# Palletizing robot arm for hire

**Who needs it, and why**
- A rental firm that places machines with packers for their busy season.
- Every few months a unit stands in a new hall with a new crew. It gets knocked, overrun and serviced far from a workshop.

**What it is**
- A four-axis palletizing robot arm with its own vacuum gripper. It takes closed cartons from a conveyor and stacks them on pallets.

**Targets**
- Payload: 50 kg. Cartons measure 400 × 300 to 600 × 400 mm and stand up to 400 mm high.
- Working room: the load's centre reaches 1.0 to 1.7 m from the turning axis, with the carton's top 0.4 to 1.7 m above the floor.
- Swing: 135° each way. Cartons stay level and can be turned 90° either way.
- Rate: 400 cartons an hour at full load.
- Floor space: 700 × 850 mm, controls included. There is no room for a cabinet beside it.
- Mass: 600 kg at most, for the firm's fork truck.

**Conditions**
- Indoors, in carton dust, bolted to concrete.
- Supply: 400 V three-phase, 16 A.
- Tool mount: ISO 9409-1-100-6-M8, which the firm's other grippers use.
- Works inside a fence, to ISO 10218-1. Teaching with the gate open is limited to 250 mm/s.

**Hard use**
- An emergency stop must not drop the carton.
- A joint that overruns at full speed with full load must be caught without breaking the arm. Anything spent in catching it must be quick to renew.
- A failed motor is changed on site, with the arm left in place.

**Volume, price and maker**
- 300 a year, mid-priced. Cost matters, but less than days out of service.
- We are a small machine builder. We can't pay for dies or moulds that need thousands of pieces, and our fitters build one robot at a time.

**Design reasoning**

## Design decisions

**1. Link lengths from the pallet's corners.** The wrist pivot sits 493 mm above the pad's face and 160 mm behind the tool axis. With the shoulder at 1,410 mm, a 900 mm lower arm and a 1,020 mm forearm, the four corners of the working room ask for:
- lower arm: 11° back to 74° forward of upright
- forearm: 3° above to 85° below level

I allow −40° to +80°, and 15° above to 100° below. The controller keeps the links 35° to 145° apart. Reach to the tool axis is then 1,991 mm.

**2. A level carton without a levelling motor.** A gantry would need legs outside the pallets, which the floor space forbids. A plain jointed arm needs a fifth motor to level the load, and an elbow drive at the elbow. That drive weighs about 36 kg, and 36 × 9.81 × 0.886 m adds 310 N m to the shoulder. So both arm drives sit on the turret. A 210 mm crank and a drive rod move the forearm, and two level rods joined by a triangle at the elbow hold the wrist level. The price is more pivots.

**3. Springs for the shoulder.** At full lean, weight and payload ask about 1,070 N m (estimate). Two extension springs of 8.7 N/mm stretch 190 mm and pull about 1,650 N each on a 212 mm lever: 2 × 1,650 × 0.212 = 700 N m. They are all but slack with the arm upright, so they are fitted by hand. The spring ends screw onto grooved plugs, so there are no hooks to tire.

**4. Four drives.** Rated torque is motor torque × ratio × 0.8, or the reducer's rating if that is less.

| Axis | Needed | Given |
|---|---|---|
| 1 swivel | 84 kg × 2.5 m/s² × 1.99 m = 420 N m, plus the links | 6 × 171.5 × 0.8 = 820 N m |
| 2 lower arm | 1,070 N m held, 700 of it by springs | 1,568 N m (reducer) |
| 3 forearm | 84 × 9.81 × 1.02 = 840, with the forearm about 880 N m | just over 1,560 N m: the motor gives 11.5 × 171 × 0.8 = 1,573, the reducer bears 1,568 |
| 4 tool turn | 2.5 kg m² × 10 rad/s² = 25 N m | 2.4 × 81 × 0.8 = 155 N m |

The 84 kg is payload, gripper and wrist. All reducers are cycloidal with their own main bearings, so crank and lower arm each hang on their own reducer. Six M16 screws carry the shoulder torque by friction: 6 × 93 kN × 0.15 × 0.075 m = 6,280 N m, against a peak of 3,920.

**5. The drive rod's worst moment.** At peak torque with the links 35° apart, the rod carries 3,920 / (0.21 × sin 35°) = 33 kN.
- Its bearings are rated 60 and 65 kN static.
- The rod is 30 × 32 mm steel with a 22 mm knee that clears the arm's hub: 33 kN × 22 mm / 5,120 mm³ + 33 kN / 960 mm² = 176 MPa.
- The 20 mm crank plate is the weak spot. Beside the pin's flange it is 93 mm wide: 27 kN × 68 mm / 6,200 mm³ = 296 MPa in bending, and about 370 MPa with the twist. At that peak its surface would pass the yield of S355, about 345 MPa. Holding the load takes under a quarter of the peak torque. The crank motor's drive is therefore capped at half that peak, 1,960 N m, which leaves 185 MPa.

**6. Holding 50 kg by the carton's top.** The pad has 65 cells of 38 × 21 mm. At 30 kPa they hold 65 × 784 mm² × 0.03 = 1,530 N.
- With a friction of 0.5 and 2.5 m/s² sideways, the load asks 490 + 125 / 0.5 = 740 N.
- The controller therefore limits the loaded tool to 1.1 m/s and 2.5 m/s², in a stop too. Full axis speed is for the empty return.
- Each cell has a 1.6 mm restrictor, so uncovered cells leak little. A filter cloth that can be brushed from below keeps dust out.
- A non-return valve keeps the vacuum if the blower stops, and the blower's supply stays on through an emergency stop.

**7. Cables through the swivel.** Cables outside the base would sweep the pallets. The swivel reducer is hollow, and a 45 × 41 mm tube carries seven torsion cables through it. The motor therefore stands 76.5 mm off centre and drives through an 18:84 gear pair.

**8. Overruns.**
- Axes 2 and 3 meet 50 mm polyurethane buffers 1° past their ranges. A buffer takes 30 kN × 22 mm / 2 = 330 J. Axis 2 brings as much, so its buffers must be 75 mm long, on blocks set back: 30 kN × 33 mm / 2 = 495 J. Those give by 12°, which lets the arm lean to 93°. The lower level rod meets the flange of the crank's reducer at 90°, and just past that the balancers' lower rod ends touch the cheek pads. So a level rod and pads that clear 93° have to be worked out first.
- Axis 1 has a steel striker whose 30 × 25 mm leg bends at about 41 kN. Four screws renew it.
- The elbow's own bump stops serve teach speed only. Full speed needs buffers between lower arm and crank, still to be sized.
- Axis 4 must get a buffered stop that swings along with it, so that it catches only past 180°. Its energy and its place under the wrist have to be worked out.

**9. Controls inside the pedestal.** Four 80 mm box posts between a 12 mm foot plate and a 20 mm deck carry the arm. A 2 mm hood keeps dust out and carries the door. Drives, controller and safety relay share one panel behind the door, and a fan blows in filtered air.

## How the pieces are made at 300 a year

- **Lower arm, forearm, wrist, triangle, gripper sides:** sand-cast aluminium A356. Patterns pay at this volume and dies don't. Walls are mostly 8 to 12 mm, with 1.5° draft and windows for the core prints of the closed arms.
- **Base and cap:** sand-cast iron, milled at the joints.
- **Turret and frame:** mainly laser-cut S235 plate and sawn box tube, welded, then machined, so that weld distortion is cut away.
- **Crank and steel rods:** S355 plate, laser- or plasma-cut, with bores machined afterwards.
- **Pins, pivot caps, bearing spacers:** turned steel.
- **Swivel gears:** case-hardened 16MnCr5, hobbed, with ground bores.
- **Bought:** servos with brakes, reducers, bearings, seals, springs, buffers, blower, valves and electronics.

## Assembly and service

1. Weld the frame; fit the base, the hood and the wired panel.
2. Build the cap with tube, centre gear and reducer on the bench, and lower it on. Lift the swivel motor in from below.
3. Fit the turret, then both shoulder reducers from inside the cheeks, then the lower level rod.
4. Fit the crank, then the lower arm. Press the arm's dowels against a 2 mm packing and an anvil, to spare the reducer's bearings. Then fit the shoulder motors.
5. Fit drive rod, forearm and wrist. Wedge each fork solid while its caps are pressed in, because the free walls would yield.
6. Fit the upper level rod, the triangle and, with the arm upright, the springs.
7. Fit the gripper, lay the looms, grease, and set the zeros with an 8 mm pin.

The swivel motor leaves through a trap in the deck and the door. The shoulder motors unscrew from outside. The wrist motor comes out downwards, after gripper and reducer. The brakes are in the motors, so the arm must be propped first. Each robot needs a strut that pins lower arm or crank to the turret in any pose; its load is to be worked out.

## Check against the brief

| Target | Verdict |
|---|---|
| 50 kg payload | Met by calculation: 1,530 N hold against 740 N. A 400 mm high carton tips with 125 N × 0.2 m = 25 N m, against (1,530 − 490) N × 0.246 m / 6 = 43 N m. The 246 × 376 mm pad fits on the smallest carton |
| Working room | Met at all four corners. At 1.7 m out the pad rises to 1.89 m, so tall cartons in the top layer can't pass over their neighbours and must be laid far row first |
| Swing 135°, turn 90° | Met: 160°, and 180° either way, all of which axis 4's stop must leave. A 135° swing with a 90° turn asks for up to 135 + 90 = 225° of axis 4. The pad is the same half a turn round, so the gripper picks such a carton up at 180° and lays it down at −45°, or the reverse |
| Level carton | Met by the linkage; its give under load is to be tested |
| 400 an hour | To be tested for a 90° swing at middle reach: loaded moves 4.2 s, grip and release 1 s, return about 2.5 s, so some 470 an hour. Missed for a 135° swing at 1.7 m, where the loaded speed limit leaves about 360. The missing 1 s asks for about 1.7 m/s loaded at the same 2.5 m/s². That stop takes 0.7 s, so the safety relay's 0.5 s delay must grow with it; the longer stop is to be tested, and so is the pad's grip, since the arc adds 1.7² / 1.7 = 1.7 m/s² sideways |
| Floor space | Met: 616 × 752 mm over stop button and switch knob |
| 600 kg | Estimate 465 kg, to be weighed; 15% more would still pass |
| 400 V, 16 A | To be tested. Uncapped, 8 kW spread evenly would draw about 12 A, but the blower and the 24 V supply load one phase with 7 A. The other 6.4 kW would add 9.2 A, 16.2 A in all, and the drives' rectifiers draw about 1.4 times their share. The controller therefore caps the drives at 3.5 kW together: 5.1 × 1.4 + 7 = 14 A |
| Tool mount | Met: six M8 on a 100 mm circle, 63 mm recess, 8 mm pin |
| Carton dust | To be tested |
| Bolted to concrete | Four M16 anchors, 460 × 500 mm apart; their pull in an overrun, and the concrete it asks for, are to be worked out |
| ISO 10218-1, 250 mm/s teaching | Provided for; to be tested |
| Stop keeps the carton | To be tested. If the mains fail, the pad holds only as long as it leaks slowly. The gate must then stay shut until the carton is down or the mains are back, which asks for a lock that holds without current where there is only a switch now, and teaching must use empty cartons |
| Overrun caught | Not shown on axis 3: its estimated 200 J suit a 330 J buffer, but that pushes back with about 23.4 kN × 0.163 m = 3,800 N m. The load's share passes through the crank plate, whatever the drive's cap. It has to be worked out with the links 35° apart, and the plate made thicker if it would yield. To be tested on axis 1, where the striker must bend about 14 mm (an estimated 585 J / 41 kN). Missed on axis 2, whose estimated 330 J leaves the 50 mm buffer no margin, and at the elbow at full speed and on axis 4, where only the controller's limits act |
| Motor change on site | Met for swivel and wrist. Missed for the shoulder motors, which can't be changed safely until the strut is worked out |
| Mid price | Not costed: bought parts, castings and fitters' hours have to be priced before release |

The base's thick bolting ledges may hide a shrinkage void, so the first casting is to be sectioned there.

Not yet in the model that follows:
- holding up its release: strut, axis 2's longer buffers with their level rod and cheek pads, elbow buffers, axis 4's stop, gate lock, and a thicker crank plate if the overrun asks for it
- can follow in trials: loaded speed

design.py (build123d, millimetres) builds the pieces and their assembly, and ends with product, the parts list, where each made piece names the folder of its shop programs. Its other words: bodies: what moves as one, the first standing still; joins: how the copies of a body hold; joints: a tree, each at 0 in the pose drawn; stops: copies that meet at the end of a range; loops: pins that close a linkage; couples: gears, screws, belts and cables; springs: their two ends; cables: drawn only; order: each copy with the way it comes from, and how far; show: about six seconds of the product at work; stands: false if it is held, hung or bolted down; mounted: what a wall, door or bench holds; carries: the load of its use; yearly: how many are made in a year; spec: the ratings, loads, sizes and flows of such a product; drives: what moves each axis; tools: tool points with their payload. Part 1 of 6:

FILE: design.py
"""Four-axis parallel-link palletizer for 50 kg, on its control pedestal, with a foam vacuum gripper."""

import functools
import math
from collections import namedtuple

from build123d import *


# ---------------------------------------------------------------- shop standards
PITCH = {3: 0.5, 4: 0.7, 5: 0.8, 6: 1, 8: 1.25, 10: 1.5, 12: 1.75, 16: 2, 22: 1.5}
CLEAR = {3: 3.4, 4: 4.5, 5: 5.5, 6: 6.6, 8: 9, 10: 11, 12: 13.5, 16: 17.5}
CAP_HEAD = {3: 5.5, 4: 7, 5: 8.5, 6: 10, 8: 13, 10: 16, 12: 18, 16: 24}  # ISO 4762
COUNTERBORE = {6: 11, 8: 15, 10: 18, 16: 26}
HEX_KEY = {3: 2.5, 4: 3, 5: 4, 6: 5, 8: 6, 10: 8, 12: 10, 16: 14}
SUNK = 2.24  # ISO 10642: head diameter over thread diameter
LEAD = 0.5  # lead-in chamfer of seats, spigots and shaft ends
SLIP = 0.02  # taken off a shaft or spigot that is pushed in by hand
TIGHT = {12: 0.04, 20: 0.08, 38: 0.06, 41: 0.08, 45: 0.06, 50: 0.07, 60: 0.04}  # interference of a press fit of that size
K5 = 0.012  # added to a journal that a bearing is pressed on
M7, P7 = 0.02, 0.035  # taken off a bore that a ball bearing, or a taper bearing's cup, is pressed into
PLAY = 0.12  # of a spigot, where it or its bore is circled with an end mill
SLOT_ROOM = 1  # a dowel's slot is that much longer than wide, toward the dowel or pilot that centres the piece
DRAFT = 1.5  # of all sand castings, degrees
UP, DOWN = (Align.CENTER, Align.CENTER, Align.MIN), (Align.CENTER, Align.CENTER, Align.MAX)

# ---------------------------------------------------------------- linkage, in the arm's plane (x forward, z up)
SHOULDER_Z = 1410
LOWER_ARM, FOREARM, CRANK = 900, 1020, 210
LEAN, DROOP = 21, 37
FRONT_LUG = (150, 145)  # upper level rod's pins, from elbow and wrist
REAR_LUG = (-180, 95)  # lower level rod's pins, from shoulder and elbow
TOOL_OFFSET = 160  # axis 4 ahead of the wrist pivot
STRUT_PIN, STRUT_Y = (12, 212), 148  # balancers' lower pins, from the shoulder
ROD_Y = 94  # mid-plane of both level rods

# ---------------------------------------------------------------- pedestal
PED_X, PED_Y, PED_BEVEL, PED_H = 285, 360, 95, 630  # half sizes, corner bevel, height
SKIN, SKIN_BEND, HOOD_GAP = 2, 2.5, 3  # the hood hangs that far clear of floor and foot plate
STRIP_T, STRIP_W, DOOR_STRIP_T, DOOR_STRIP_W = 4.5, 9, 5, 15  # foam strips that seal the hood and the door
DOOR_GAP, DOOR_W, DOOR_Z, DOOR_T, DOOR_STAND, RAIL = 420, 470, (8, 626), 3, 3.5, 28  # the door stands off the hood on its seal
EAVE = 10  # of the lid, over the door: it sheds drips, and the shut door can't be lifted off its pins
HINGE_AT, HINGE_Z, HINGE, HINGE_L, HINGE_PIN, HINGE_LIFT = (17, 7), (110, 520), 12, 60, 7, 22  # axis from the door's edge and face
LATCH_AT, LATCH, LATCH_FLATS, LATCH_L, LATCH_CAM, LATCH_RAMP = (183, 315), 22, 20, 18, 45, 2  # quarter-turn latch
FOOT_T, ANCHORS, ANCHOR_HOLE = 12, (230, 250), 18  # M16 floor anchors
ANCHOR_PORT = 40  # plugged holes in the lid, for a long socket wrench on the anchors
POST, POST_WALL, POST_R, POSTS = 80, 6, 12, (150, 190)
DECK, DECK_T, DECK_WINDOW, DECK_WINDOW_AT, DECK_SEAT, DECK_SEAT_DEPTH = (400, 480), 20, (80, 170), (60, 0), 292, 1
MOTOR_WINDOW, MOTOR_WINDOW_AT, TRAP, TRAP_SCREWS = (136, 124), (-70, 0), (160, 164), (55, 72)  # the swivel motor comes down through the deck and out by the door
GLAND_PLATE, GLAND_PLATE_SCREWS, LOOM_PLATE_T = (116, 212), (40, 96), 3  # shuts the deck's window, on sealant
LOOM_GRIP, LOOM_GRIP_AT, MOTOR_GRIP_AT = 48, (52, -42), (62, 30)  # for the arm's loom and the swivel motor's cables
DECK_Z = PED_H - SKIN
POST_L = DECK_Z - DECK_T - FOOT_T
LID_SCREWS, LID_GAP, LID_STRIP_T = (175, 120), 3, 4
PANEL_W, PANEL_Z, PANEL_T, PANEL_SCREW_X, PANEL_SCREW_Z = 290, (35, 595), 4, 133, (170, 575)  # it passes between the posts with its units on, and stands behind the base's screws
PANEL_LUG, PANEL_LUG_T, POST_HOLE_Z = (80, 30), 8, 45
STOP_AT, PENDANT_AT, GUARD_AT, MODE_AT, SELECTOR_AT, RELEASE_AT = (140, 560), (130, 440), (130, 390), (140, 495), (-115, 560), (-165, 560)  # on the door
SWITCH_AT, GLAND_AT = (100, 570), (100, 120)  # on the hood's far side
DOOR_LOOM, DOOR_CLIP_AT, CLIP_SCREW, CLIP_T = 22, (-186, 385), 20, 2.2
STOP_HOLE, GLAND_HOLE, PENDANT_HOLE, SWITCH_HOLE, SWITCH_SCREWS = 22.3, 25.2, 20.2, 12, 24
FAN, FAN_T, FAN_BORE, FAN_SCREWS, FAN_AT, OUTLET_AT = 120, 38, 115, 52.5, (0, 150), (0, 520)  # it blows filtered air in
GRILLE, GRILLE_T, VENT, VENT_STEP = 150, 14, 5, 10
BOARD, BOARD_T, BOARD_AT, BOARD_SCREWS, STANDOFF = (130, 90), 1.6, (28, 423), (60, 40), 10
BOARD_TERMINALS = {"supply": (-44, 37), "release": (-18, 37), "signals": (26, 37), **{load: (22 * k - 44, -37) for k, load in enumerate(("brake 1", "brake 2", "brake 3", "brake 4", "valve"))}}
Control = namedtuple("Control", "width height depth places")  # cased units on the control panel
CONTROLS = {
    "Main drive": Control(90, 170, 180, [(98, 277), (0, 277), (-98, 277)]),
    "Wrist drive": Control(50, 170, 170, [(-70, 482)]),
    "Motion controller": Control(140, 90, 60, [(30, 532)]),
    "Safety relay": Control(45, 100, 115, [(-122, 447)]),
    "Breaker": Control(54, 85, 75, [(-110, 102)]),
    "Mains filter": Control(60, 120, 75, [(-48, 111)]),
    "Contactor": Control(45, 80, 90, [(12, 111), (64, 111)]),
    "Blower breaker": Control(18, 85, 75, [(102, 111)]),
    "Gripper terminals": Control(44, 30, 45, [(121, 427)]),
}
FLOOR_UNITS = {"Braking resistor": Control(60, 130, 30, [(0, -190)]), "Power supply": Control(63, 125, 113, [(0, 190)])}  # on the foot plate, which cools them
TAB, TAB_T = 14, 2  # their mounting tabs
PANEL_EARTH, DOOR_EARTH, HOOD_EARTH, EARTH_H, TOOTHED_WASHER = (128, 57), (-110, 260), (235, 60), 16, (6.4, 11, 0.7)

# ---------------------------------------------------------------- base and axis 1 (z from the cap's underside)
BASE, BASE_H, BASE_WALL, BASE_R = 284, 308, 8, 10
BASE_RIM, BASE_RIM_H = 28, 30  # bolting ledges inside two walls
BASE_SCREWS = [(x, y) for x in (-128, -45, 45, 128) for y in (-128, 128)]
BASE_LUGS, LUG_T = (121, 80), BASE_WALL + 2  # they hold it on the mill
HATCH, HATCH_COVER, HATCH_SCREWS = (170, 130), (220, 150), (98, 60)  # in the far wall, to reach the swivel motor's plugs and the loom
BASE_DOWELS, DOWEL, DOWEL_DEPTH = [(-88, 128), (88, -128)], 10, 15
BASE_Z = DECK_Z - DECK_SEAT_DEPTH
CAP_Z = BASE_Z + BASE_H
CAP, CAP_T, CAP_R, CAP_RING, CAP_H = 296, 28, 14, 250, 70
CHAMBER, CHAMBER_Z = 195, 20  # gear chamber
MOTOR_BOSS, MOTOR_BOSS_H, TUBE_BOSS, CAP_STOCK = 110, 34, 70, 2.5
STOP_ANGLE, STOP_R, STOP_BLOCK, STOP_H = -47, 148, (46, 50), 100  # the cast block that is the stop of axis 1
CAP_NIPPLE_Z, CAP_DRAIN_Z, GREASE_PLUG, GREASE_PITCH = 54, 38, 12, 1.5  # DIN 906 plugs
PLATE_PAD, PLATE_PAD_AT, PLATE_PAD_H = (76, 90), (107, 55), 44  # pad for the rating plate
ZERO_POST, ZERO_R, ZERO_ANGLE, ZERO_POST_H, ZERO_POST_SCREWS = (20, 40), 138, -21, 121, 10
ZERO_POST_SEAT = 11  # of its screws' heads, under the cap
GAUGE, FLOOR_GAUGE_ANGLE = 8, -45  # each axis is zeroed where a pin of this size passes two holes
STRIKER_R, STRIKER_T, STRIKER_LEG, STRIKER_FOOT, STRIKER_SCREWS = 164.5, 25, (30, 84), (120, 22), (-47, -28, 28, 47)
BUMP, BUMP_H, BUMP_STUD = 25, 10, 10  # polyurethane bump stops with an M6 stud
MODULE, PINION_TEETH, WHEEL_TEETH, BACKLASH = 1.5, 18, 84, 0.06
GEAR_CENTRES = MODULE * (PINION_TEETH + WHEEL_TEETH) / 2
WHEEL_Z, WHEEL_FACE, WHEEL_BORE, WHEEL_HUB, WHEEL_HUB_L = 25, 20, 60, 76, 4
PINION_HUB, PINION_HUB_L, PINION_NECK, PINION_NECK_L, PINION_FACE, PINION_Z = 35, 34, 22, 18, 22, -28
TUBE, TUBE_BORE, TUBE_Z, TUBE_L = 45, 41, -20, 185
LINER_BORE, LINER_L, LINER_RIM, LINER_RIM_T = 37, 12, 50, 6  # flared bushes that keep the loom off the steel
SWIVEL_PORT = (-43, 0)  # the grease's way out, above the reducer
SWIVEL_OD, SWIVEL_H, SWIVEL_SPIGOT, SWIVEL_SPIGOT_L, SWIVEL_CARRIER, SWIVEL_TOP = 246, 61, 199, 9, 180, 74
SWIVEL_PCD, SWIVEL_SCREWS, SWIVEL_OUT_PCD, SWIVEL_OUT_SCREWS, SWIVEL_PILOT = 226, 14, 150, 8, 110
SWIVEL_RATIO = 36.75

# ---------------------------------------------------------------- turret
SPACER, SPACER_T, SPIGOT_L = 244, 13, 4
FLOOR, FLOOR_T, FLOOR_R, FLOOR_SEAT = (320, 394), 25, 6, 2  # its seat is faced that deep after welding
FLOOR_EYES = (145, 180)  # for four eyebolts DIN 580 M12, whose 54 mm rings turn clear of cheeks and gussets
FLOOR_Z = CAP_Z + CAP_H + SWIVEL_TOP + SPACER_T - FLOOR_SEAT
CHEEK_R, CHEEK_T, CHEEK_Y = 150, 25, 125  # Y: inner face
CHEEK_SEAT, SEAT_IN, SEAT_OUT = 284, 2, 1  # the reducer's and the adapter's seats, cut that deep after welding
CHEEK_RIM, CHEEK_RIM_T = (286, 298), 5  # the raised ring round each adapter
CHEEK_H = SHOULDER_Z - FLOOR_Z - FLOOR_T
CHEEK_TOP, PAD_X, PAD_W, PAD_T, LUG_R = 170, (-90, 55), 56, 20, 32
LOOM_HOLE, LOOM_HOLE_AT, LOOM_CLAMP_AT, LOOM_CLAMP_SCREWS = 54, (60, -238), (52, -192), 9
SHOULDER_LOOM, LIFTING_EYE_X = 40, -60
WALL_T, WALL_H, WALL_SLOT, WALL_SILL = 15, 163, 86, 30
REAR_WALL_H = 130  # it ends under the stop blocks
BUFFER, BUFFER_H, BUFFER_Y, BUFFER_Z, BUFFER_STUD = 40, 22, 68, 149, 12
# Axes 2 and 3 meet polyurethane buffers, on blocks inside the cheeks, 1 degree past each end of their ranges. A full-speed overrun with 50 kg brings 330 J (axis 3: 200 J), rotor and weight included.
# A buffer takes that in 22 mm, or 8 degrees, at 30 kN: 60 MPa in the arm's lug, 180 MPa in the block, and 1900 N m in the reducer, which has only the rotor to stop
LEAN_RANGE, DROOP_RANGE, OVERRUN = (-40, 80), (-15, 100), 1
END_BUFFER, END_BUFFER_H, END_BUFFER_R, END_BUFFER_Y = 50, 50, 163, 55
STOP_BAR, ARM_STOP_ANGLE, CRANK_STOP_ANGLE, STOP_MITRE = (50, 95), 210, 234, 24  # a block's ends are mitred, so that each buffer stands square to the lug that meets it
EAR_ROOT = 150  # the near cheek's ear starts that far under the shoulder, so that both its blocks stand on plate, with a land for their welds
LUG_TIP, CRANK_PAD, BACK_PAD = 183, (45, 48, 12), (60, 63)  # the faces that meet them; BACK_PAD: length, and height over the lower arm's middle
GAUGE_R, GAUGE_LEAN, GAUGE_DROOP = 160, 51, 98  # in this pose a pin passes through each cheek, under the shoulder, into the lug of arm or crank
GUSSET, GUSSET_TIP, GUSSET_H, GUSSET_T, GUSSET_X = 42, 10, 175, 15, 108
BRACKET_FOOT, BRACKET_FOOT_T, BRACKET_R, BRACKET_W, BRACKET_SCREWS, BRACKET_BOSS, BRACKET_BOSS_H = 80, 10, 19, 20, 30, 26, 2

# ---------------------------------------------------------------- shoulder reducers (z from the output face outward)
CARRIER_Y, RV_L, RV_OD, RV_SPIGOT, RV_CARRIER, RV_FLANGE_T = 78, 84, 280, 226, 200, 30
RV_PCD, RV_SCREWS, RV_OUT_PCD, RV_OUT_SCREWS, RV_SCREW_SEAT, RV_DOWEL = 250, 12, 150, 6, 62, 12
RV_DOWEL_L, RV_DOWEL_DEPTH = 40, 20  # the dowels, and their seats in the arm's hub
RV_RATIO, INSERT, INSERT_L = 171, 22, 28  # steel thread inserts, M22 x 1.5 outside, take the arm's M16 screws
ADAPTER_RECESS, NEAR_ADAPTER_T, NEAR_ADAPTER_RIM, ADAPTER_BOSS, FAR_ADAPTER_T, FAR_ADAPTER_RIM = 14, 58, 50, 204, 38, 30
ADAPTER_POCKET, ADAPTER_POCKET_L = 190, 27
SHOULDER_PORTS, WRIST_PORTS = [(30, 82), (-30, -82)], [(0, 47), (0, -47)]  # grease goes in at one and out at the other

# ---------------------------------------------------------------- servo motors, with the flanges of their standard frames
Servo = namedtuple("Servo", "frame corner body cap flange spigot pcd screw shaft shaft_l key end_screw plug")
SWIVEL_SERVO = Servo(110, 145, 215, 35, 12, 95, 130, 8, 19, 35, (6, 6, 20), 6, 23)
NEAR_SERVO = Servo(150, 195, 232, 22, 14, 130, 165, 10, 28, 58, (8, 7, 40), 8, 23)
FAR_SERVO = Servo(130, 165, 150, 22, 12, 110, 145, 8, 22, 45, (6, 6, 28), 8, 23)
WRIST_SERVO = Servo(80, 104, 115, 25, 8, 70, 90, 6, 19, 35, (6, 6, 20), 6, 12)
MOTOR_SPIGOT_L, MOTOR_RECESS, KEY_END = 3, 4, 4  # KEY_END: from the key to the shaft's end
KEY_IN_SHAFT, KEY_IN_HUB = {6: 3.5, 8: 4}, {6: 2.8, 8: 3.3}  # DIN 6885
SOCKET_L, PLUG_L, SMALL_PLUG_L = 14, 80, 30

# ---------------------------------------------------------------- bearings and seals: bore, outside, width
TAPER, B6204, B22206, B5006, HK3516, B6908, B6811 = (40, 68, 19), (20, 47, 14), (30, 62, 25), (30, 55, 34), (35, 42, 16), (40, 62, 12), (55, 72, 9)
PIVOT_SEAL, TUBE_SEAL, PINION_SEAL, SEAL_35, SEAL_45, SEAL_30 = (50, 68, 7), (45, 62, 8), (35, 62, 7), (35, 52, 7), (45, 62, 8), (30, 47, 7)
CAP_SHIM = (50, 62, 1)  # DIN 988; each is picked at assembly, in steps of 0.02
Circlip = namedtuple("Circlip", "groove slot thick lug back gap")
CLIP_47, CLIP_62 = Circlip(49.5, 1.85, 1.75, 6.4, 4.4, 7.3), Circlip(65, 2.15, 2, 7.3, 5.5, 8.1)  # DIN 472
CLIP_55, CLIP_55_SPAN, CLIP_55_ROOM = Circlip(52, 2.15, 2, 7.2, 5.4, 3), 24, 72  # DIN 471; two sit that far apart in the grooves of the NNF 5006
O_CORD, O_GROOVE, O_LEAD = 3, (2.5, 4), 1.5  # O_LEAD: the chamfer at which a reducer's spigot enters its bore

# ---------------------------------------------------------------- links (x along the link, z toward the near side)
WALL = 8  # of the cast arms
HUB_R, HUB_FAR, HUB_WALL, HUB_PLATE, HUB_BACK, HUB_HOLE, HUB_LUG_Z = 110, 56, 10, 30, 16, 54, 74
ARM_FOOT, ARM_HEAD, ARM_CORNER = (60, 64, 54), (770, 50, 48), 16  # sections: place, half depth, half width
ARM_TOP = (700, 722)  # the slanted end between the fork's prongs: at the front, at the back
ARM_BUMPS, ARM_BUMP_Y, ARM_BUMP_BOSS = (176, 708), 64, 28  # the drive rod's eyes meet them 1.5 degrees past either end of the elbow's range
BUMP_PAD, BUMP_PAD_L, BUMP_RAMP = 8, 40, 32  # the back wall swells inward under the lower bump stop
FLARE_L, FLARE_HALF, FLARE_Z, MARK_AT, MARK_PCD, MARK_HOLE = 248, 56, 76, (212, 0), 16, 8
FORK_FROM, FORK_HALF, FORK_R, FORK_IN, FORK_OUT, FORK_BOSS, FORK_BOSS_Z, FORK_BLEND = 650, 53, 57, 50, 72, 96, 88, 28
HUB_SCREW_ANGLE = 243  # a screw blanks the arm's earthing point, in the hub's far rim
ARM_WINDOWS, WINDOW = (340, 550), (80, 40)  # core-print windows
FORE_HALF, FORE_EDGE, FORE_R = 45, 5, 46
FORE_OUTLINE = [(-232, 2, 48), (FOREARM, 0, FORE_R), (15, 27, 72)]
FORE_WINDOWS, TAIL_OPEN, TAIL_BOSS, TAIL_IN, TAIL_PAD, TAIL_PAD_Z = (250, 520, 790), -70, 60, 19, 50, 43
CUP_Z, CUP_SHOULDER, SLEEVE = 18, 60, PIVOT_SEAL[0]
CONE_Z, PIVOT = CUP_Z + TAPER[2], TAPER[0]
ELBOW_CAP, ELBOW_CAP_Z, ELBOW_END_Z, ELBOW_SHAFT = 58, 112, 130, (-123, 100)
STUD_COLLAR, STUD_FLATS, STUD_NOSE, STUD_THREAD, STUD_HOLE = 34, 30, 24, 28, 16.5  # the balancers' upper pins
TRIANGLE_HUB, TRIANGLE_HUB_Y, TRIANGLE_Y, TRIANGLE_TIP, TRIANGLE_BOSS, TRIANGLE_BOSS_Y = 92, 93, (106, 118), 28, 42, (105, 122)
RING_STOP, CONE_STOP, CAGE_ROOM = 46, 46, 6  # shoulders that bear on a 6908's inner ring and on a 32008's small face, and the length left free for its cage
WRIST_CAP, WRIST_CAP_T, WRIST_SHAFT_L = 56, 15, 136
CRANK_R, CRANK_TIP, CRANK_T = 128, 42, 20
CRANK_PIN_FLANGE, CRANK_PIN_FLANGE_T, CRANK_PIN_PCD, CRANK_PIN_SCREWS, CRANK_PIN_PILOT = 72, 12, 56, 6, 30
PIN_COLLAR, WASHER, WASHER_T, TAIL_PIN_END = 38, 42, 5, 28
DRIVE_ROD_T, DRIVE_ROD_W, DRIVE_EYE, DRIVE_KNEE = 30, 32, 84, (180, 22)  # its knee clears the lower arm's hub at full reach
ROD_T, ROD_W, ROD_EYE, ROD_KNEE = 20, 34, 66, 130
# The lower level rod is cranked to clear the reducer and the elbow's boss, so it is deep and of steel: 25 kN/mm, and 50 kg tip the gripper by 0.05 degrees at most
LOWER_ROD_W, LOWER_KNEES = 56, [(130, 77), (700, 35)]
ROD_SHOULDER = 3  # radial height of the shoulder behind a rod's bearing
ROD_COLLAR, ROD_CAP, ROD_CAP_T = 26, 28, 8
LOOM, LOWER_LOOM_D, TIE_W, TIE_T, UPPER_TIES, LOWER_TIES = 36, 30, 9, 1.5, (200, 440, 740), (60, 290, 520)
HOSE_TIE_Y, HOSE_SKEW = -18, 45  # the gripper's cable crosses under the wrist pin at a slant
BOLT_FIT = 16.2  # holes that an M16 shank bears in
ROD_END_EYE, ROD_END_W, ROD_END_BALL, ROD_END_BALL_W, ROD_END_L, ROD_END_NECK = 38, 15, 28.58, 21, 64, 22  # ISO 12240-4, M16
# Each balancer is a tension spring of 8.7 N/mm under a boot. It is slack with the arm upright, where it is fitted by hand, and pulls 1650 N at full lean
SPRING, SPRING_WIRE, SPRING_FREE = 47, 7.5, 530
SPRING_PLUG, SPRING_PLUG_L, SPRING_GROOVE, GROOVE_FLOOR, SPRING_TURNS = 35, 42, 2, 2, 5  # five coils at each end screw into a plug's groove, so there are no hooks to tire
PLUG_STUD, GUIDE_SOCKET = 22, 20
GUIDE_TUBE, GUIDE_ROD, GUIDE_PLAY, GUIDE_GAP = 20, 12, 0.5, 15  # a telescope inside keeps it straight, and catches it if it breaks
BOOT, BOOT_ROOT, BOOT_PITCH, BOOT_RIBS, BOOT_WALL, HOLDER_T = 60, 52, 20, 26, 1.5, 14

# ---------------------------------------------------------------- wrist (x forward, y up from its pivot)
WRIST_HALF, WRIST_PAD_Z, WRIST_ROOM, WRIST_R, WRIST_FLOOR, WRIST_SEAT = 72, 70, 60, 76, -38, -62
WRIST_OUTLINE = [(0, -2, 58), (232, -50, 10), (208, -8, 30), (*FRONT_LUG, 28)]
WRIST_MOUTH, WRIST_BORE, WRIST_LUG, WRIST_LUG_HOLE = (20, 84), 118, (278, -30, -2, 28), 8  # lug for the zeroing pin
WRIST_ADAPTER_T, WRIST_ADAPTER_H = 6, 34
WRV_L, WRV_OD, WRV_BODY, WRV_SPIGOT, WRV_CARRIER, WRV_FLANGE = 74, 145, 122, 110, 100, (50, 64)
WRV_PCD, WRV_SCREWS, WRV_OUT_PCD, WRV_PILOT, WRV_RATIO = 134, 8, 82, 50, 81
FLANGE, FLANGE_T, FLANGE_PCD, FLANGE_RECESS, FLANGE_DOWEL = 125, 18, 100, 63, 8  # ISO 9409-1-100-6-M8
WRV_DOWEL, WRV_DOWEL_DEPTH, TOP_GAUGE_ANGLE = 6, 10, 30

# ---------------------------------------------------------------- gripper (z from the tool flange's face)
BOX_X, BOX_Y, BOX_H, TOP_T, SIDE_T = 107, 98, 200, 12, 10
NOTCH, FOOT_X, FOOT_Y, SIDE_FOOT_T, SIDE_H, SIDE_STOCK = (86, 233), 65, 130, 10, 255, 3
LIP, LIP_H, RIB_T, RIB_TOP = 8, 22, 8, 140
TOP_SCREWS = [(x, y) for x in (-75, 0, 75) for y in (-89, 89)]  # with these out, the gripper comes off its top plate as a unit
TOP_DOWELS, TOP_DOWEL = [(38, -89), (38, 89)], 6
EXHAUST, EXHAUST_AT = 30, (-55, -159)
COVER_T, COVER_BEND, COVER_LAP, COVER_SCREW_X, COVER_SCREW_Z, BACK_SCREW_Z = 1.5, 2, 78, 91, (-23, -98, -174), (-40, -170)
HOSE_SLOT, HOSE_SLOT_Z, GRIPPER_CABLE = (24, 40), -36, 12
COVER_SEAM, COVER_STUDS = 1.5, [(-18, -105), (76, -160)]  # a slit runs down from the cable's slot; two screws in the front take cable clips
BLOCK_W, BLOCK_H, BLOCK_SCREW_X, BLOCK_SCREW_SEAT, FOOT_SCREW_X, BLOCK_STUD_X = 30, 35, 20, 9, 40, 54
PLATE, PLATE_R, PLENUM_T, PLENUM_RIM, PLENUM_DEPTH, GASKET_T, SQUEEZE, SUCTION_T, FOAM_T = (246, 376), 14, 22, 18, 5, 1, 0.15, 5, 25
# 65 cells hold 1530 N at the relief valve's 30 kPa. With 50 kg the controller keeps the tool under 1.1 m/s and 2.5 m/s2, in a stop too; the axes' full speed is for the empty return.
# At a friction of 0.5 that asks 740 N, half of the hold, and a carton 400 high peels with 25 N m against 43.
CELL, CELL_R, CELL_STEP, CELL_ROWS, CELL_COLUMNS, RESTRICTOR = (38, 21), 4, (43, 26), 13, 5, 1.6
FUNNEL = 8  # a countersink under each restrictor keeps the filter cloth off it
SCREEN_T = 0.3  # the filter cloth under the suction plate
BLOWER, BLOWER_H, BLOWER_PCD, BLOWER_INLET = 144, 140, 100, 40
COOLING, COOLING_Z, DUCT_T, DUCT_GAP = 38, -82, 1.5, 1  # the back cover's hole for the motor's cooling air; the blower's two tubes, which end just short of their holes
VALVE, VALVE_H, VALVE_PCD, VALVE_FOOT_T, VALVE_FLANGE_T, COIL_L = 66, 70, 166, 4, 6, 75
VALVE_FEET = 10  # the valve's feet are turned that far, so that a key passes the blower's outlet
WAFER_H, RELIEF, RELIEF_L = 24, 20, 32  # non-return valve, and the relief valve in its side
BLOWER_BOX, FOAM_ACCESS = (60, 50, 34), 12  # the blower's terminal box; holes in the foam over the suction plate's screws
SENSOR_AT, SENSOR_PORT, SENSOR_H, PLENUM_EARTH = (-82, -42), 10, 50, (-82, 42)


# ================================================================ drawing helpers
def polar(radius, angle):
    return radius * math.cos(math.radians(angle)), radius * math.sin(math.radians(angle))


def ring(count, pcd, first=0):
    """Evenly spaced places on a bolt circle."""
    return [polar(pcd / 2, first + 360 * k / count) for k in range(count)]


def corners(x, y, about=(0, 0)):
    return [(about[0] + i * x, about[1] + j * y) for i, j in ((1, 1), (-1, 1), (-1, -1), (1, -1))]


def from_above(z, spots=((0, 0),)):
    """Places for holes, or screws, that enter a face at height z from above."""
    return [Location((x, y, z)) for x, y in spots]


def from_below(z, spots=((0, 0),)):
    return [Location((x, y, z), (180, 0, 0)) for x, y in spots]


def facing(point, way):
    """The place of a hole, or screw, in a face that looks that way."""
    return Plane(origin=point, z_dir=way).location


def belt(*wheels):
    """The face inside a belt laid anticlockwise round wheels (x, y, radius); radius 0 is a sharp corner."""
    runs = []
    for (x0, y0, r0), (x1, y1, r1) in zip(wheels, wheels[1:] + wheels[:1]):
        way = math.atan2(y1 - y0, x1 - x0) + math.asin((r0 - r1) / math.hypot(x1 - x0, y1 - y0))
        out = Vector(math.sin(way), -math.cos(way))
        runs.append((Vector(x0, y0) + out * r0, Vector(x1, y1) + out * r1))
    edges = []
    for (start, end), (onward, _) in zip(runs, runs[1:] + runs[:1]):
        edges.append(Edge.make_line(start, end))
        if (onward - end).length > 1e-6:
            edges.append(Edge.make_tangent_arc(end, end - start, onward))
    return Face(Wire(edges))


def half_section(*points):
    """The face to revolve about z, through points (diameter, z) or (diameter, z, chamfer)."""
    spots, outline = [Vector(p[0] / 2, 0, p[1]) for p in points], []
    for k, point in enumerate(points):
        beside = (spots[k - 1], spots[(k + 1) % len(spots)]) if len(point) > 2 else ()
        outline += [spots[k] + (other - spots[k]).normalized() * point[2] for other in beside] or [spots[k]]
    return Face(Wire.make_polygon(outline))


def drilled(places, d, depth):
    with Locations(*places):
        Cylinder(d / 2, depth, align=DOWN, mode=Mode.SUBTRACT)


def seat(places, d, depth, lead=LEAD):
    """A reamed or bored hole with its lead-in."""
    drilled(places, d, depth)
    with Locations(*places):
        Cone(d / 2, d / 2 + lead, lead, align=DOWN, mode=Mode.SUBTRACT)


def radial(place):
    """That place, with its x pointing away from the z axis."""
    return Plane(place.position, (place.position.X, place.position.Y, 0), Plane(place).z_dir).location


def dowel_slot(place, d, depth):
    """A milled slot with its lead-in, along the place's x: the dowel in it only clocks the piece."""
    for width, deep, taper in ((d + SLIP, depth, 0), (d + SLIP + 2 * LEAD, LEAD, 45)):
        with BuildSketch(place) as outline:
            SlotOverall(width + SLOT_ROOM, width)
        extrude(outline.sketch, -deep, taper=taper, mode=Mode.SUBTRACT)


def tapped(places, d, depth):
    """A blind thread, with its core hole three pitches deeper."""
    drilled(places, d, depth)
    drilled(places, tap_drill(d), depth + 3 * PITCH[d])


def tap_drill(d):
    return round(d - PITCH[d] + 0.001, 1)


def counterbored(places, d, depth, head_depth):
    drilled(places, CLEAR[d], depth)
    drilled(places, COUNTERBORE[d], head_depth)


def countersunk(places, d, depth):
    drilled(places, CLEAR[d], depth)
    with Locations(*places):
        Cone(d / 2, SUNK * d / 2, (SUNK - 1) * d / 2, align=DOWN, mode=Mode.SUBTRACT)


def drafted_boss(places, d, height):
    """A round boss that is d across at its top."""
    with Locations(*places):
        Cone(d / 2 + height * math.tan(math.radians(DRAFT)), d / 2, height, align=UP)


def inside_corners(part):
    """The sharp, hollow edges of a casting, which the pattern maker rounds."""
    faces = {}
    for face in part.faces():
        for edge in face.edges():
            faces.setdefault(edge, []).append(face)
    normals = {edge: [face.normal_at(edge @ 0.5) for face in pair] for edge, pair in faces.items() if len(pair) == 2}
    return [edge for edge, (a, b) in normals.items() if a.dot(b) < 0.95 and part.is_inside(edge @ 0.5 + (a - b).normalized() * 0.1, 1e-4)]


def spur_outline(teeth):
    """Involute teeth of 20 degrees, the first one centred on +x."""
    pitch_r, pressure = MODULE * teeth / 2, math.radians(20)
    base_r, root_r, tip_r = pitch_r * math.cos(pressure), pitch_r - 1.25 * MODULE, pitch_r + MODULE
    involute = lambda angle: math.tan(angle) - angle
    half = lambda r: math.degrees((math.pi * MODULE / 2 - BACKLASH) / (2 * pitch_r) + involute(pressure) - involute(math.acos(min(base_r / r, 1))))
    start_r, edges = max(base_r, root_r), []
    radii = (start_r, pitch_r, tip_r)
    for k in range(teeth):
        middle, onward = 360 * k / teeth, 360 * (k + 1) / teeth
        edges.append(Edge.make_three_point_arc(*[polar(r, middle - half(r)) for r in radii]))
        edges.append(Edge.make_line(polar(tip_r, middle - half(tip_r)), polar(tip_r, middle + half(tip_r))))
        edges.append(Edge.make_three_point_arc(*[polar(r, middle + half(r)) for r in radii[::-1]]))
        gap = [polar(r, angle) for r, angle in ((start_r, middle + half(start_r)), (root_r, middle + half(start_r)), (root_r, onward - half(start_r)), (start_r, onward - half(start_r)))]
        edges += [Edge.make_line(a, b) for a, b in zip(gap, gap[1:]) if math.dist(a, b) > 1e-6]
    return Face(Wire(edges))


# ================================================================ pedestal
def pedestal_plan(inset=0):
    x, y, bevel = PED_X - inset, PED_Y - inset, PED_BEVEL - inset * (2 - math.sqrt(2))
    with BuildSketch() as plan:
        Rectangle(2 * x, 2 * y)
        chamfer(plan.vertices(), bevel)
        fillet(plan.vertices(), max(SKIN_BEND + SKIN - inset, SKIN_BEND))
    return plan.sketch


FLOOR_UNIT_SCREWS = [(x + end * (unit.height + TAB) / 2, y) for unit in FLOOR_UNITS.values() for x, y in unit.places for end in (-1, 1)]


def make_foot_plate():
    with BuildPart() as plate:
        extrude(pedestal_plan(SKIN + HOOD_GAP), FOOT_T)
        drilled(from_above(FOOT_T, corners(*ANCHORS)), ANCHOR_HOLE, FOOT_T)
        drilled(from_above(FOOT_T, FLOOR_UNIT_SCREWS), 4, FOOT_T)  # tapped
    return plate.part


def make_post():
    with BuildPart() as post:
        with BuildSketch():
            RectangleRounded(POST, POST, POST_R)
            RectangleRounded(POST - 2 * POST_WALL, POST - 2 * POST_WALL, POST_R - POST_WALL, mode=Mode.SUBTRACT)
        extrude(amount=POST_L)
        drilled([facing((-POST / 2, 0, POST_HOLE_Z - FOOT_T), (-1, 0, 0))], 6, POST_WALL)  # tapped, for the frame's earth or a clip; it also vents the tube
    return post.part


def make_panel_lug():
    """Welded to a front post."""
    with BuildPart() as lug:
        with Locations((-PANEL_LUG[1] / 2, 0)):
            Box(*PANEL_LUG, PANEL_LUG_T, align=(Align.MIN, Align.CENTER, Align.MAX))
        drilled(from_above(0), 6, PANEL_LUG_T)  # tapped
    return lug.part


GLAND_PLATE_HOLES = corners(*GLAND_PLATE_SCREWS, DECK_WINDOW_AT)
DECK_SLOT = radial(from_above(-DECK_SEAT_DEPTH, BASE_DOWELS)[1])


def make_deck_plate():
    with BuildPart() as deck:
        with BuildSketch():
            RectangleRounded(*DECK, 20)
            for spot, window in ((DECK_WINDOW_AT, DECK_WINDOW), (MOTOR_WINDOW_AT, MOTOR_WINDOW)):
                with Locations(spot):
                    RectangleRounded(*window, 15, mode=Mode.SUBTRACT)
        extrude(amount=-DECK_T)
        Box(DECK_SEAT, DECK[1], DECK_SEAT_DEPTH, align=DOWN, mode=Mode.SUBTRACT)  # faced after welding
        drilled(from_above(0, BASE_SCREWS), CLEAR[12], DECK_T)
        seat(from_above(-DECK_SEAT_DEPTH, BASE_DOWELS[:1]), DOWEL, DECK_T)
        dowel_slot(DECK_SLOT, DOWEL, DOWEL_DEPTH)
        drilled(from_above(0, corners(*LID_SCREWS) + GLAND_PLATE_HOLES + corners(*TRAP_SCREWS, MOTOR_WINDOW_AT)), 6, DECK_T)  # tapped
    return deck.part


def make_gland_plate():
    """Seals the cabinet from the base, and grips the loom, which twists between here and the turret."""
    with BuildPart() as plate:
        with BuildSketch():
            with Locations(DECK_WINDOW_AT):
                RectangleRounded(*GLAND_PLATE, 8)
        extrude(amount=LOOM_PLATE_T)
        drilled(from_above(LOOM_PLATE_T, [LOOM_GRIP_AT, MOTOR_GRIP_AT]), LOOM_GRIP, LOOM_PLATE_T)
        drilled(from_above(LOOM_PLATE_T, GLAND_PLATE_HOLES), CLEAR[6], LOOM_PLATE_T)
    return plate.part


def make_motor_trap():
    """Shuts the swivel motor's window from below, on sealant."""
    with BuildPart() as trap:
        with BuildSketch():
            RectangleRounded(*TRAP, 8)
        extrude(amount=LOOM_PLATE_T)
        drilled(from_above(LOOM_PLATE_T, corners(*TRAP_SCREWS)), CLEAR[6], LOOM_PLATE_T)
    return trap.part


FAR_SIDE = Plane(origin=(0, PED_Y, 0), x_dir=(-1, 0, 0), z_dir=(0, 1, 0)).location
SIDE_HOLES = [(GLAND_AT, GLAND_HOLE), (SWITCH_AT, SWITCH_HOLE), *[(spot, CLEAR[4]) for spot in corners(SWITCH_SCREWS, SWITCH_SCREWS, SWITCH_AT)]]


def make_pedestal_shell():
    with BuildPart() as shell:
        with BuildSketch(Plane.XY.offset(HOOD_GAP)):
            add(pedestal_plan())
            add(pedestal_plan(SKIN), mode=Mode.SUBTRACT)
            with Locations((-PED_X, 0)):
                Rectangle(4 * SKIN, DOOR_GAP, mode=Mode.SUBTRACT)
        extrude(amount=DECK_Z - HOOD_GAP)
        for spot, d in SIDE_HOLES:
            drilled([FAR_SIDE * Pos(*spot)], d, SKIN)
    return shell.part


def make_door_rail():
    """Closes the door's frame, above and below."""
    with BuildPart() as rail:
        Box(DOOR_GAP, RAIL, SKIN, align=DOWN)
    return rail.part


def make_pedestal_lid():
    with BuildPart() as lid:
        with BuildSketch():
            add(pedestal_plan())
            with Locations((-PED_X, 0)):
                RectangleRounded(2 * EAVE, DOOR_W, 4)
            RectangleRounded(BASE + 2 * LID_GAP, BASE + 2 * LID_GAP, BASE_R + LID_GAP, mode=Mode.SUBTRACT)
        extrude(amount=SKIN)
        drilled(from_above(SKIN, corners(*LID_SCREWS)), CLEAR[6], SKIN)
        drilled(from_above(SKIN, corners(*ANCHORS)), ANCHOR_PORT, SKIN)
    return lid.part


def make_service_door():
    with BuildPart() as door:
        with BuildSketch():
            with Locations((0, sum(DOOR_Z) / 2)):
                RectangleRounded(DOOR_W, DOOR_Z[1] - DOOR_Z[0], 6)
        extrude(amount=-DOOR_T)
        with BuildSketch():  # the latch's barrel can't turn in its flats
            with Locations(LATCH_AT):
                Circle((LATCH + 0.3) / 2)
                Rectangle(2 * LATCH, LATCH_FLATS + 0.3, mode=Mode.INTERSECT)
        extrude(amount=-DOOR_T, mode=Mode.SUBTRACT)
        drilled(from_above(0, [FAN_AT, OUTLET_AT]), FAN_BORE, DOOR_T)
        drilled(from_above(0, corners(FAN_SCREWS, FAN_SCREWS, FAN_AT)), CLEAR[4], DOOR_T)
        drilled(from_above(0, corners(FAN_SCREWS, FAN_SCREWS, OUTLET_AT)), 4, DOOR_T)  # tapped
        drilled(from_above(0, [DOOR_EARTH, (DOOR_CLIP_AT[0] + CLIP_SCREW, DOOR_CLIP_AT[1])]), CLEAR[6], DOOR_T)
        drilled(from_above(0, [STOP_AT, MODE_AT, SELECTOR_AT, RELEASE_AT]), STOP_HOLE, DOOR_T)
        drilled(from_above(0, [PENDANT_AT, GUARD_AT]), PENDANT_HOLE, DOOR_T)
    return door.part


PANEL_SCREWS = [(x, z) for x in (-PANEL_SCREW_X, PANEL_SCREW_X) for z in PANEL_SCREW_Z]
CONTROL_SCREWS = [(x, y + end * (unit.height + TAB) / 2) for unit in CONTROLS.values() for x, y in unit.places for end in (-1, 1)]


def make_control_panel():
    with BuildPart() as panel:
        with BuildSketch():
            with Locations((0, sum(PANEL_Z) / 2)):
                RectangleRounded(PANEL_W, PANEL_Z[1] - PANEL_Z[0], 6)
        extrude(amount=-PANEL_T)
        drilled(from_above(0, [*PANEL_SCREWS, PANEL_EARTH]), CLEAR[6], PANEL_T)
        drilled(from_above(0, CONTROL_SCREWS), 4, PANEL_T)  # tapped
        drilled(from_above(0, corners(*BOARD_SCREWS, BOARD_AT)), 3, PANEL_T)  # tapped
    return panel.part


def make_brake_board():
    with BuildPart() as board:
        Box(*BOARD, BOARD_T, align=UP)
        drilled(from_above(BOARD_T, corners(*BOARD_SCREWS)), 3.2, BOARD_T)
    return board.part


# ================================================================ base and axis 1
def base_room():
    """The inside of the base, which leaves a bolting ledge at both ends of two walls."""
    inner, ledge = BASE / 2 - BASE_WALL, BASE / 2 - BASE_RIM
    side = [(ledge, 0), (ledge, BASE_RIM_H), (inner, BASE_RIM_H + 2 * (inner - ledge)), (inner, BASE_H - BASE_RIM_H - 2 * (inner - ledge)), (ledge, BASE_H - BASE_RIM_H), (ledge, BASE_H)]
    with BuildPart() as room:
        with BuildSketch(Plane.YZ):
            Polygon(*side, *[(-y, z) for y, z in side[::-1]], align=None)
        extrude(amount=inner, both=True)
        fillet([edge for edge in room.edges() if abs(edge.center().X) > inner - 1 and 1 < edge.center().Z < BASE_H - 1], 5)
        with Locations(*from_above(BASE_H / 2, corners(inner, BASE_LUGS[1]))):
            Cylinder(2 * (inner - BASE_LUGS[0]), LUG_T, mode=Mode.SUBTRACT)
        with BuildSketch(Plane.XZ.offset(1 - inner)):
            with Locations((0, BASE_H / 2)):
                RectangleRounded(*HATCH, 20)
        extrude(amount=-BASE_WALL - 1)
    return room.part


HATCH_FACE = Plane(origin=(0, BASE / 2, BASE_H / 2), x_dir=(-1, 0, 0), z_dir=(0, 1, 0)).location


def make_base():
    with BuildPart() as base:
        with BuildSketch():
            RectangleRounded(BASE, BASE, BASE_R)
        extrude(amount=BASE_H)
        add(base_room(), mode=Mode.SUBTRACT)
        drilled(from_above(BASE_H / 2 + BASE_WALL, corners(*BASE_LUGS)), CLEAR[6], 2 * BASE_WALL)
        drilled([HATCH_FACE * Pos(*spot) for spot in corners(*HATCH_SCREWS)], 6, BASE_WALL)  # tapped
        tapped(from_above(BASE_H, BASE_SCREWS), 10, 20)
        tapped(from_below(0, BASE_SCREWS), 12, 20)
        seat(from_above(BASE_H, BASE_DOWELS) + from_below(0, BASE_DOWELS), DOWEL, DOWEL_DEPTH)
    return base.part


def make_hatch_cover():
    with BuildPart() as cover:
        with BuildSketch():
            RectangleRounded(*HATCH_COVER, 10)
        extrude(amount=LOOM_PLATE_T)
        drilled(from_above(LOOM_PLATE_T, corners(*HATCH_SCREWS)), CLEAR[6], LOOM_PLATE_T)
    return cover.part


MOTOR_AT = (-GEAR_CENTRES, 0)
CAP_NIPPLE, CAP_DRAIN = facing((-CAP_RING / 2, 0, CAP_NIPPLE_Z), (-1, 0, 0)), facing((CAP_RING / 2, 0, CAP_DRAIN_Z), (1, 0, 0))
ZERO_AT, STRIKER_AT = Rot(0, 0, ZERO_ANGLE) * Pos(ZERO_R, 0), Rot(0, 0, STOP_ANGLE + 180) * Pos(STRIKER_R, 0)
POST_SCREWS = [tuple((ZERO_AT * Pos(0, side * ZERO_POST_SCREWS)).position)[:2] for side in (-1, 1)]
FLOOR_SCREWS, FLOOR_GAUGE = [tuple((STRIKER_AT * Pos(0, y)).position)[:2] for y in STRIKER_SCREWS], polar(ZERO_R, FLOOR_GAUGE_ANGLE)
PINION_BEARING_Z = PINION_Z + PINION_HUB_L - 2 - HK3516[2]
SWIVEL_RING = ring(SWIVEL_SCREWS, SWIVEL_PCD, 90)
SWIVEL_OUT_RING, SWIVEL_DOWEL_AT = ring(SWIVEL_OUT_SCREWS, SWIVEL_OUT_PCD), polar(SWIVEL_OUT_PCD / 2, 22.5)
CENTRE_BEARING_Z = CHAMBER_Z - B6811[2]
CAP_SLOT = radial(from_below(0, BASE_DOWELS)[1])
PLINTH = (MOTOR_AT[0] - MOTOR_BOSS / 2 - 1, BASE / 2 - BASE_WALL - 22, BASE / 2 - BASE_RIM - 4)  # from x, to x, half width

CAP_TOOLING, TOOLING_HOLE = [SWIVEL_RING[k] for k in (2, 5, 9, 12)], 7  # these threads run on through, to hold the cap on the mill


def motor_screws(servo, about=(0, 0)):
    return [(about[0] + x, about[1] + y) for x, y in ring(4, servo.pcd, 45)]


def base_cap_casting(stock=0):
    """The cap as cast, parted at its underside, with stock on the faces that are milled."""
    with BuildPart() as cap:
        with BuildSketch(Plane.XY.offset(-stock)):
            RectangleRounded(CAP, CAP, CAP_R)
        extrude(amount=CAP_T + stock, taper=DRAFT)
        fillet(cap.edges().group_by(Axis.Z)[-1], 3)
        drafted_boss(from_above(CAP_T), CAP_RING - 2, CAP_H - CAP_T + stock)
        fillet(inside_corners(cap.part), 2)
        with BuildSketch(Plane.XY.offset(CAP_T - 5)):
            with Locations(Location(polar(STOP_R, STOP_ANGLE), STOP_ANGLE)):
                RectangleRounded(*STOP_BLOCK, 4)
        extrude(amount=STOP_H - CAP_T + 5, taper=DRAFT)
        with BuildSketch(Plane.XY.offset(CAP_T - 5)):  # the web that ties that block to the ring
            with Locations(Location(polar(CAP_RING / 2, STOP_ANGLE), STOP_ANGLE)):
                RectangleRounded(24, STOP_BLOCK[1] - 4, 4)
        extrude(amount=CAP_H - CAP_T + 2, taper=DRAFT)
        with BuildSketch(Plane.XY.offset(CAP_T - 5)):
            with Locations(PLATE_PAD_AT):
                RectangleRounded(*PLATE_PAD, 4)
        extrude(amount=PLATE_PAD_H - CAP_T + 5, taper=DRAFT)
        with BuildSketch(Plane.XY.offset(-stock)):
            with Locations(MOTOR_AT):
                RectangleRounded(MOTOR_BOSS, MOTOR_BOSS, 8)
            Circle(TUBE_BOSS / 2)
        extrude(amount=-MOTOR_BOSS_H, taper=DRAFT)
        with Locations((0, 0, CHAMBER_Z)):
            Cone(CHAMBER / 2 - 1.5, CHAMBER / 2, CAP_H - CHAMBER_Z + stock, align=UP, mode=Mode.SUBTRACT)
        fillet(cap.edges(Select.LAST).group_by(Axis.Z)[0], 3)
    return cap.part


def make_base_cap():
    servo, boss = SWIVEL_SERVO, -MOTOR_BOSS_H
    with BuildPart() as cap:
        add(base_cap_casting())
        seat(from_above(CAP_H), SWIVEL_SPIGOT + PLAY, SWIVEL_SPIGOT_L + 1, O_LEAD)
        with Locations((PLINTH[0], 0, 0)):  # left as cast, inside the base's mouth
            Box(PLINTH[1] - PLINTH[0], 2 * PLINTH[2], CAP_STOCK, align=(Align.MIN, Align.CENTER, Align.MAX))
        tapped(from_above(CAP_H, SWIVEL_RING), 10, 22)
        drilled(from_above(CAP_H, CAP_TOOLING), TOOLING_HOLE, CAP_H + CAP_STOCK)
        seat(from_above(CHAMBER_Z), B6811[1] + SLIP, B6811[2])  # the bearing comes pressed on the centre gear, and its standing ring slides in
        drilled(from_above(CHAMBER_Z), B6811[1] - 8, B6811[2] + 2)
        seat(from_above(CENTRE_BEARING_Z - 2), TUBE, CENTRE_BEARING_Z - 2 - TUBE_Z)
        drilled(from_below(boss), LINER_RIM + 0.5, LINER_RIM_T)
        seat(from_below(boss + LINER_RIM_T), TUBE_BORE, MOTOR_BOSS_H)
        seat(from_below(boss, [MOTOR_AT]), servo.spigot, MOTOR_RECESS)
        seat(from_below(boss + MOTOR_RECESS, [MOTOR_AT]), PINION_SEAL[1], 12)
        seat(from_below(boss + MOTOR_RECESS + 12, [MOTOR_AT]), HK3516[1] - M7, PINION_BEARING_Z + HK3516[2] - boss - MOTOR_RECESS - 12)
        drilled(from_below(boss, [MOTOR_AT]), HK3516[1] - 4, MOTOR_BOSS_H + CHAMBER_Z + 3)
        tapped(from_below(boss, motor_screws(servo, MOTOR_AT)), servo.screw, 16)
        drilled(from_above(CAP_T, BASE_SCREWS), CLEAR[10], CAP_T)
        seat(from_below(0, BASE_DOWELS[:1]), DOWEL, DOWEL_DEPTH)
        dowel_slot(CAP_SLOT, DOWEL, DOWEL_DEPTH)
        counterbored(from_below(0, POST_SCREWS), 10, CAP_T, ZERO_POST_SEAT)
        for place, d, core, depth in ((CAP_NIPPLE, 6, tap_drill(6), 10), (CAP_DRAIN, GREASE_PLUG, GREASE_PLUG - GREASE_PITCH, 14)):  # tapped, and open to the gear chamber
            drilled([place], d, depth)
            drilled([place], core, (CAP_RING - CHAMBER) / 2 + 2)
    return cap.part


def make_cable_tube():
    with BuildPart() as tube:
        pressed = CENTRE_BEARING_Z - 2 - TUBE_Z
        revolve(half_section((TUBE_BORE, 0, LEAD), (TUBE + TIGHT[TUBE], 0, LEAD), (TUBE + TIGHT[TUBE], pressed), (TUBE, pressed + 2), (TUBE, TUBE_L, 1), (TUBE_BORE, TUBE_L, LEAD)), Axis.Z)
    return tube.part


def make_tube_liner():
    """Its rim stands on z = 0; its mouth is flared for the loom to lie on."""
    seat_d = TUBE_BORE + TIGHT[TUBE_BORE]
    with BuildPart() as liner:
        revolve(half_section((LINER_BORE, -LINER_L, LEAD), (seat_d, -LINER_L, LEAD), (seat_d, 0), (LINER_RIM, 0), (LINER_RIM, LINER_RIM_T, 1), (LINER_BORE + 8, LINER_RIM_T), (LINER_BORE + 3, LINER_RIM_T - 2), (LINER_BORE, -1)), Axis.Z)
    return liner.part


PINION_BORE_L = SWIVEL_SERVO.shaft_l - MOTOR_BOSS_H - PINION_Z
PINION_L = PINION_HUB_L + PINION_NECK_L + PINION_FACE
KEY_RELIEF = SWIVEL_SERVO.shaft + 2 * KEY_IN_HUB[SWIVEL_SERVO.key[0]] + 0.4  # the groove that the keyway's tool runs out in


def pinion_blank(stock=0):
    """With stock in the bore and on the hub, which is ground: the seal's lip and the needles run on it, and it draws out of both with the motor."""
    teeth, tip, bore, hub = PINION_L - PINION_FACE, MODULE * (PINION_TEETH + 2), SWIVEL_SERVO.shaft - 2 * stock, PINION_HUB - SLIP + 2 * stock
    return half_section((bore, 0, LEAD), (hub, 0, LEAD), (hub, PINION_HUB_L, 1.5), (PINION_NECK, PINION_HUB_L), (PINION_NECK, teeth), (tip, teeth), (tip, PINION_L),
                        (CLEAR[6], PINION_L), (CLEAR[6], PINION_BORE_L), (bore, PINION_BORE_L))


def make_swivel_pinion():
    width = SWIVEL_SERVO.key[0]
    with BuildPart() as pinion:
        revolve(pinion_blank(), Axis.Z)
        drilled(from_above(PINION_BORE_L), KEY_RELIEF, KEY_END)
        with BuildSketch(Plane.XY.offset(PINION_L)):
            Circle(PINION_HUB)
            add(spur_outline(PINION_TEETH), mode=Mode.SUBTRACT)
        extrude(amount=-PINION_FACE, mode=Mode.SUBTRACT)
        Box(SWIVEL_SERVO.shaft / 2 + KEY_IN_HUB[width], width, PINION_BORE_L - KEY_END, align=(Align.MIN, Align.CENTER, Align.MIN), mode=Mode.SUBTRACT)
    return pinion.part


WHEEL_KEY = (8, 7, 20)


def wheel_blank(stock=0):
    """It is pressed up to the centre gear's shoulder, over a key."""
    tip, bore = MODULE * (WHEEL_TEETH + 2), WHEEL_BORE - TIGHT[WHEEL_BORE] - 2 * stock
    return half_section((bore, -WHEEL_HUB_L, LEAD), (WHEEL_HUB, -WHEEL_HUB_L, LEAD), (WHEEL_HUB, 0), (tip, 0), (tip, WHEEL_FACE), (bore, WHEEL_FACE, LEAD))


def make_swivel_wheel():
    with BuildPart() as wheel:
        revolve(wheel_blank(), Axis.Z)
        with BuildSketch():
            Circle(MODULE * WHEEL_TEETH)
            add(spur_outline(WHEEL_TEETH), mode=Mode.SUBTRACT)
        extrude(amount=WHEEL_FACE, mode=Mode.SUBTRACT)
        with Locations((0, 0, -WHEEL_HUB_L)):
            Box(WHEEL_BORE / 2 + KEY_IN_HUB[8], WHEEL_KEY[0], WHEEL_FACE + WHEEL_HUB_L, align=(Align.MIN, Align.CENTER, Align.MIN), mode=Mode.SUBTRACT)
    return wheel.part


def make_zero_post():
    """Takes the gauge pin of axis 1, through the turret's floor."""
    with BuildPart() as post:
        Box(*ZERO_POST, ZERO_POST_H, align=UP)
        tapped(from_below(0, [(0, -ZERO_POST_SCREWS), (0, ZERO_POST_SCREWS)]), 10, 17)
        seat(from_above(ZERO_POST_H), GAUGE, 15)
    return post.part


# ================================================================ turret
def make_turret_spacer():
    pilot, top = SWIVEL_PILOT - SLIP, SPACER_T + SPIGOT_L
    with BuildPart() as spacer:
        revolve(half_section((TUBE_SEAL[1], -SPIGOT_L, LEAD), (pilot, -SPIGOT_L, LEAD), (pilot, 0), (SPACER, 0, 1), (SPACER, SPACER_T, 1), (pilot, SPACER_T), (pilot, top, LEAD),
                             (TUBE + 4, top, LEAD), (TUBE + 4, TUBE_SEAL[2] - SPIGOT_L), (TUBE_SEAL[1], TUBE_SEAL[2] - SPIGOT_L)), Axis.Z)
        drilled(from_above(SPACER_T, SWIVEL_OUT_RING), CLEAR[12], SPACER_T)
        seat(from_above(SPACER_T, [SWIVEL_DOWEL_AT]), DOWEL, SPACER_T)
        drilled(from_above(top, [SWIVEL_PORT]), GREASE_PLUG, top + SPIGOT_L)  # tapped
    return spacer.part
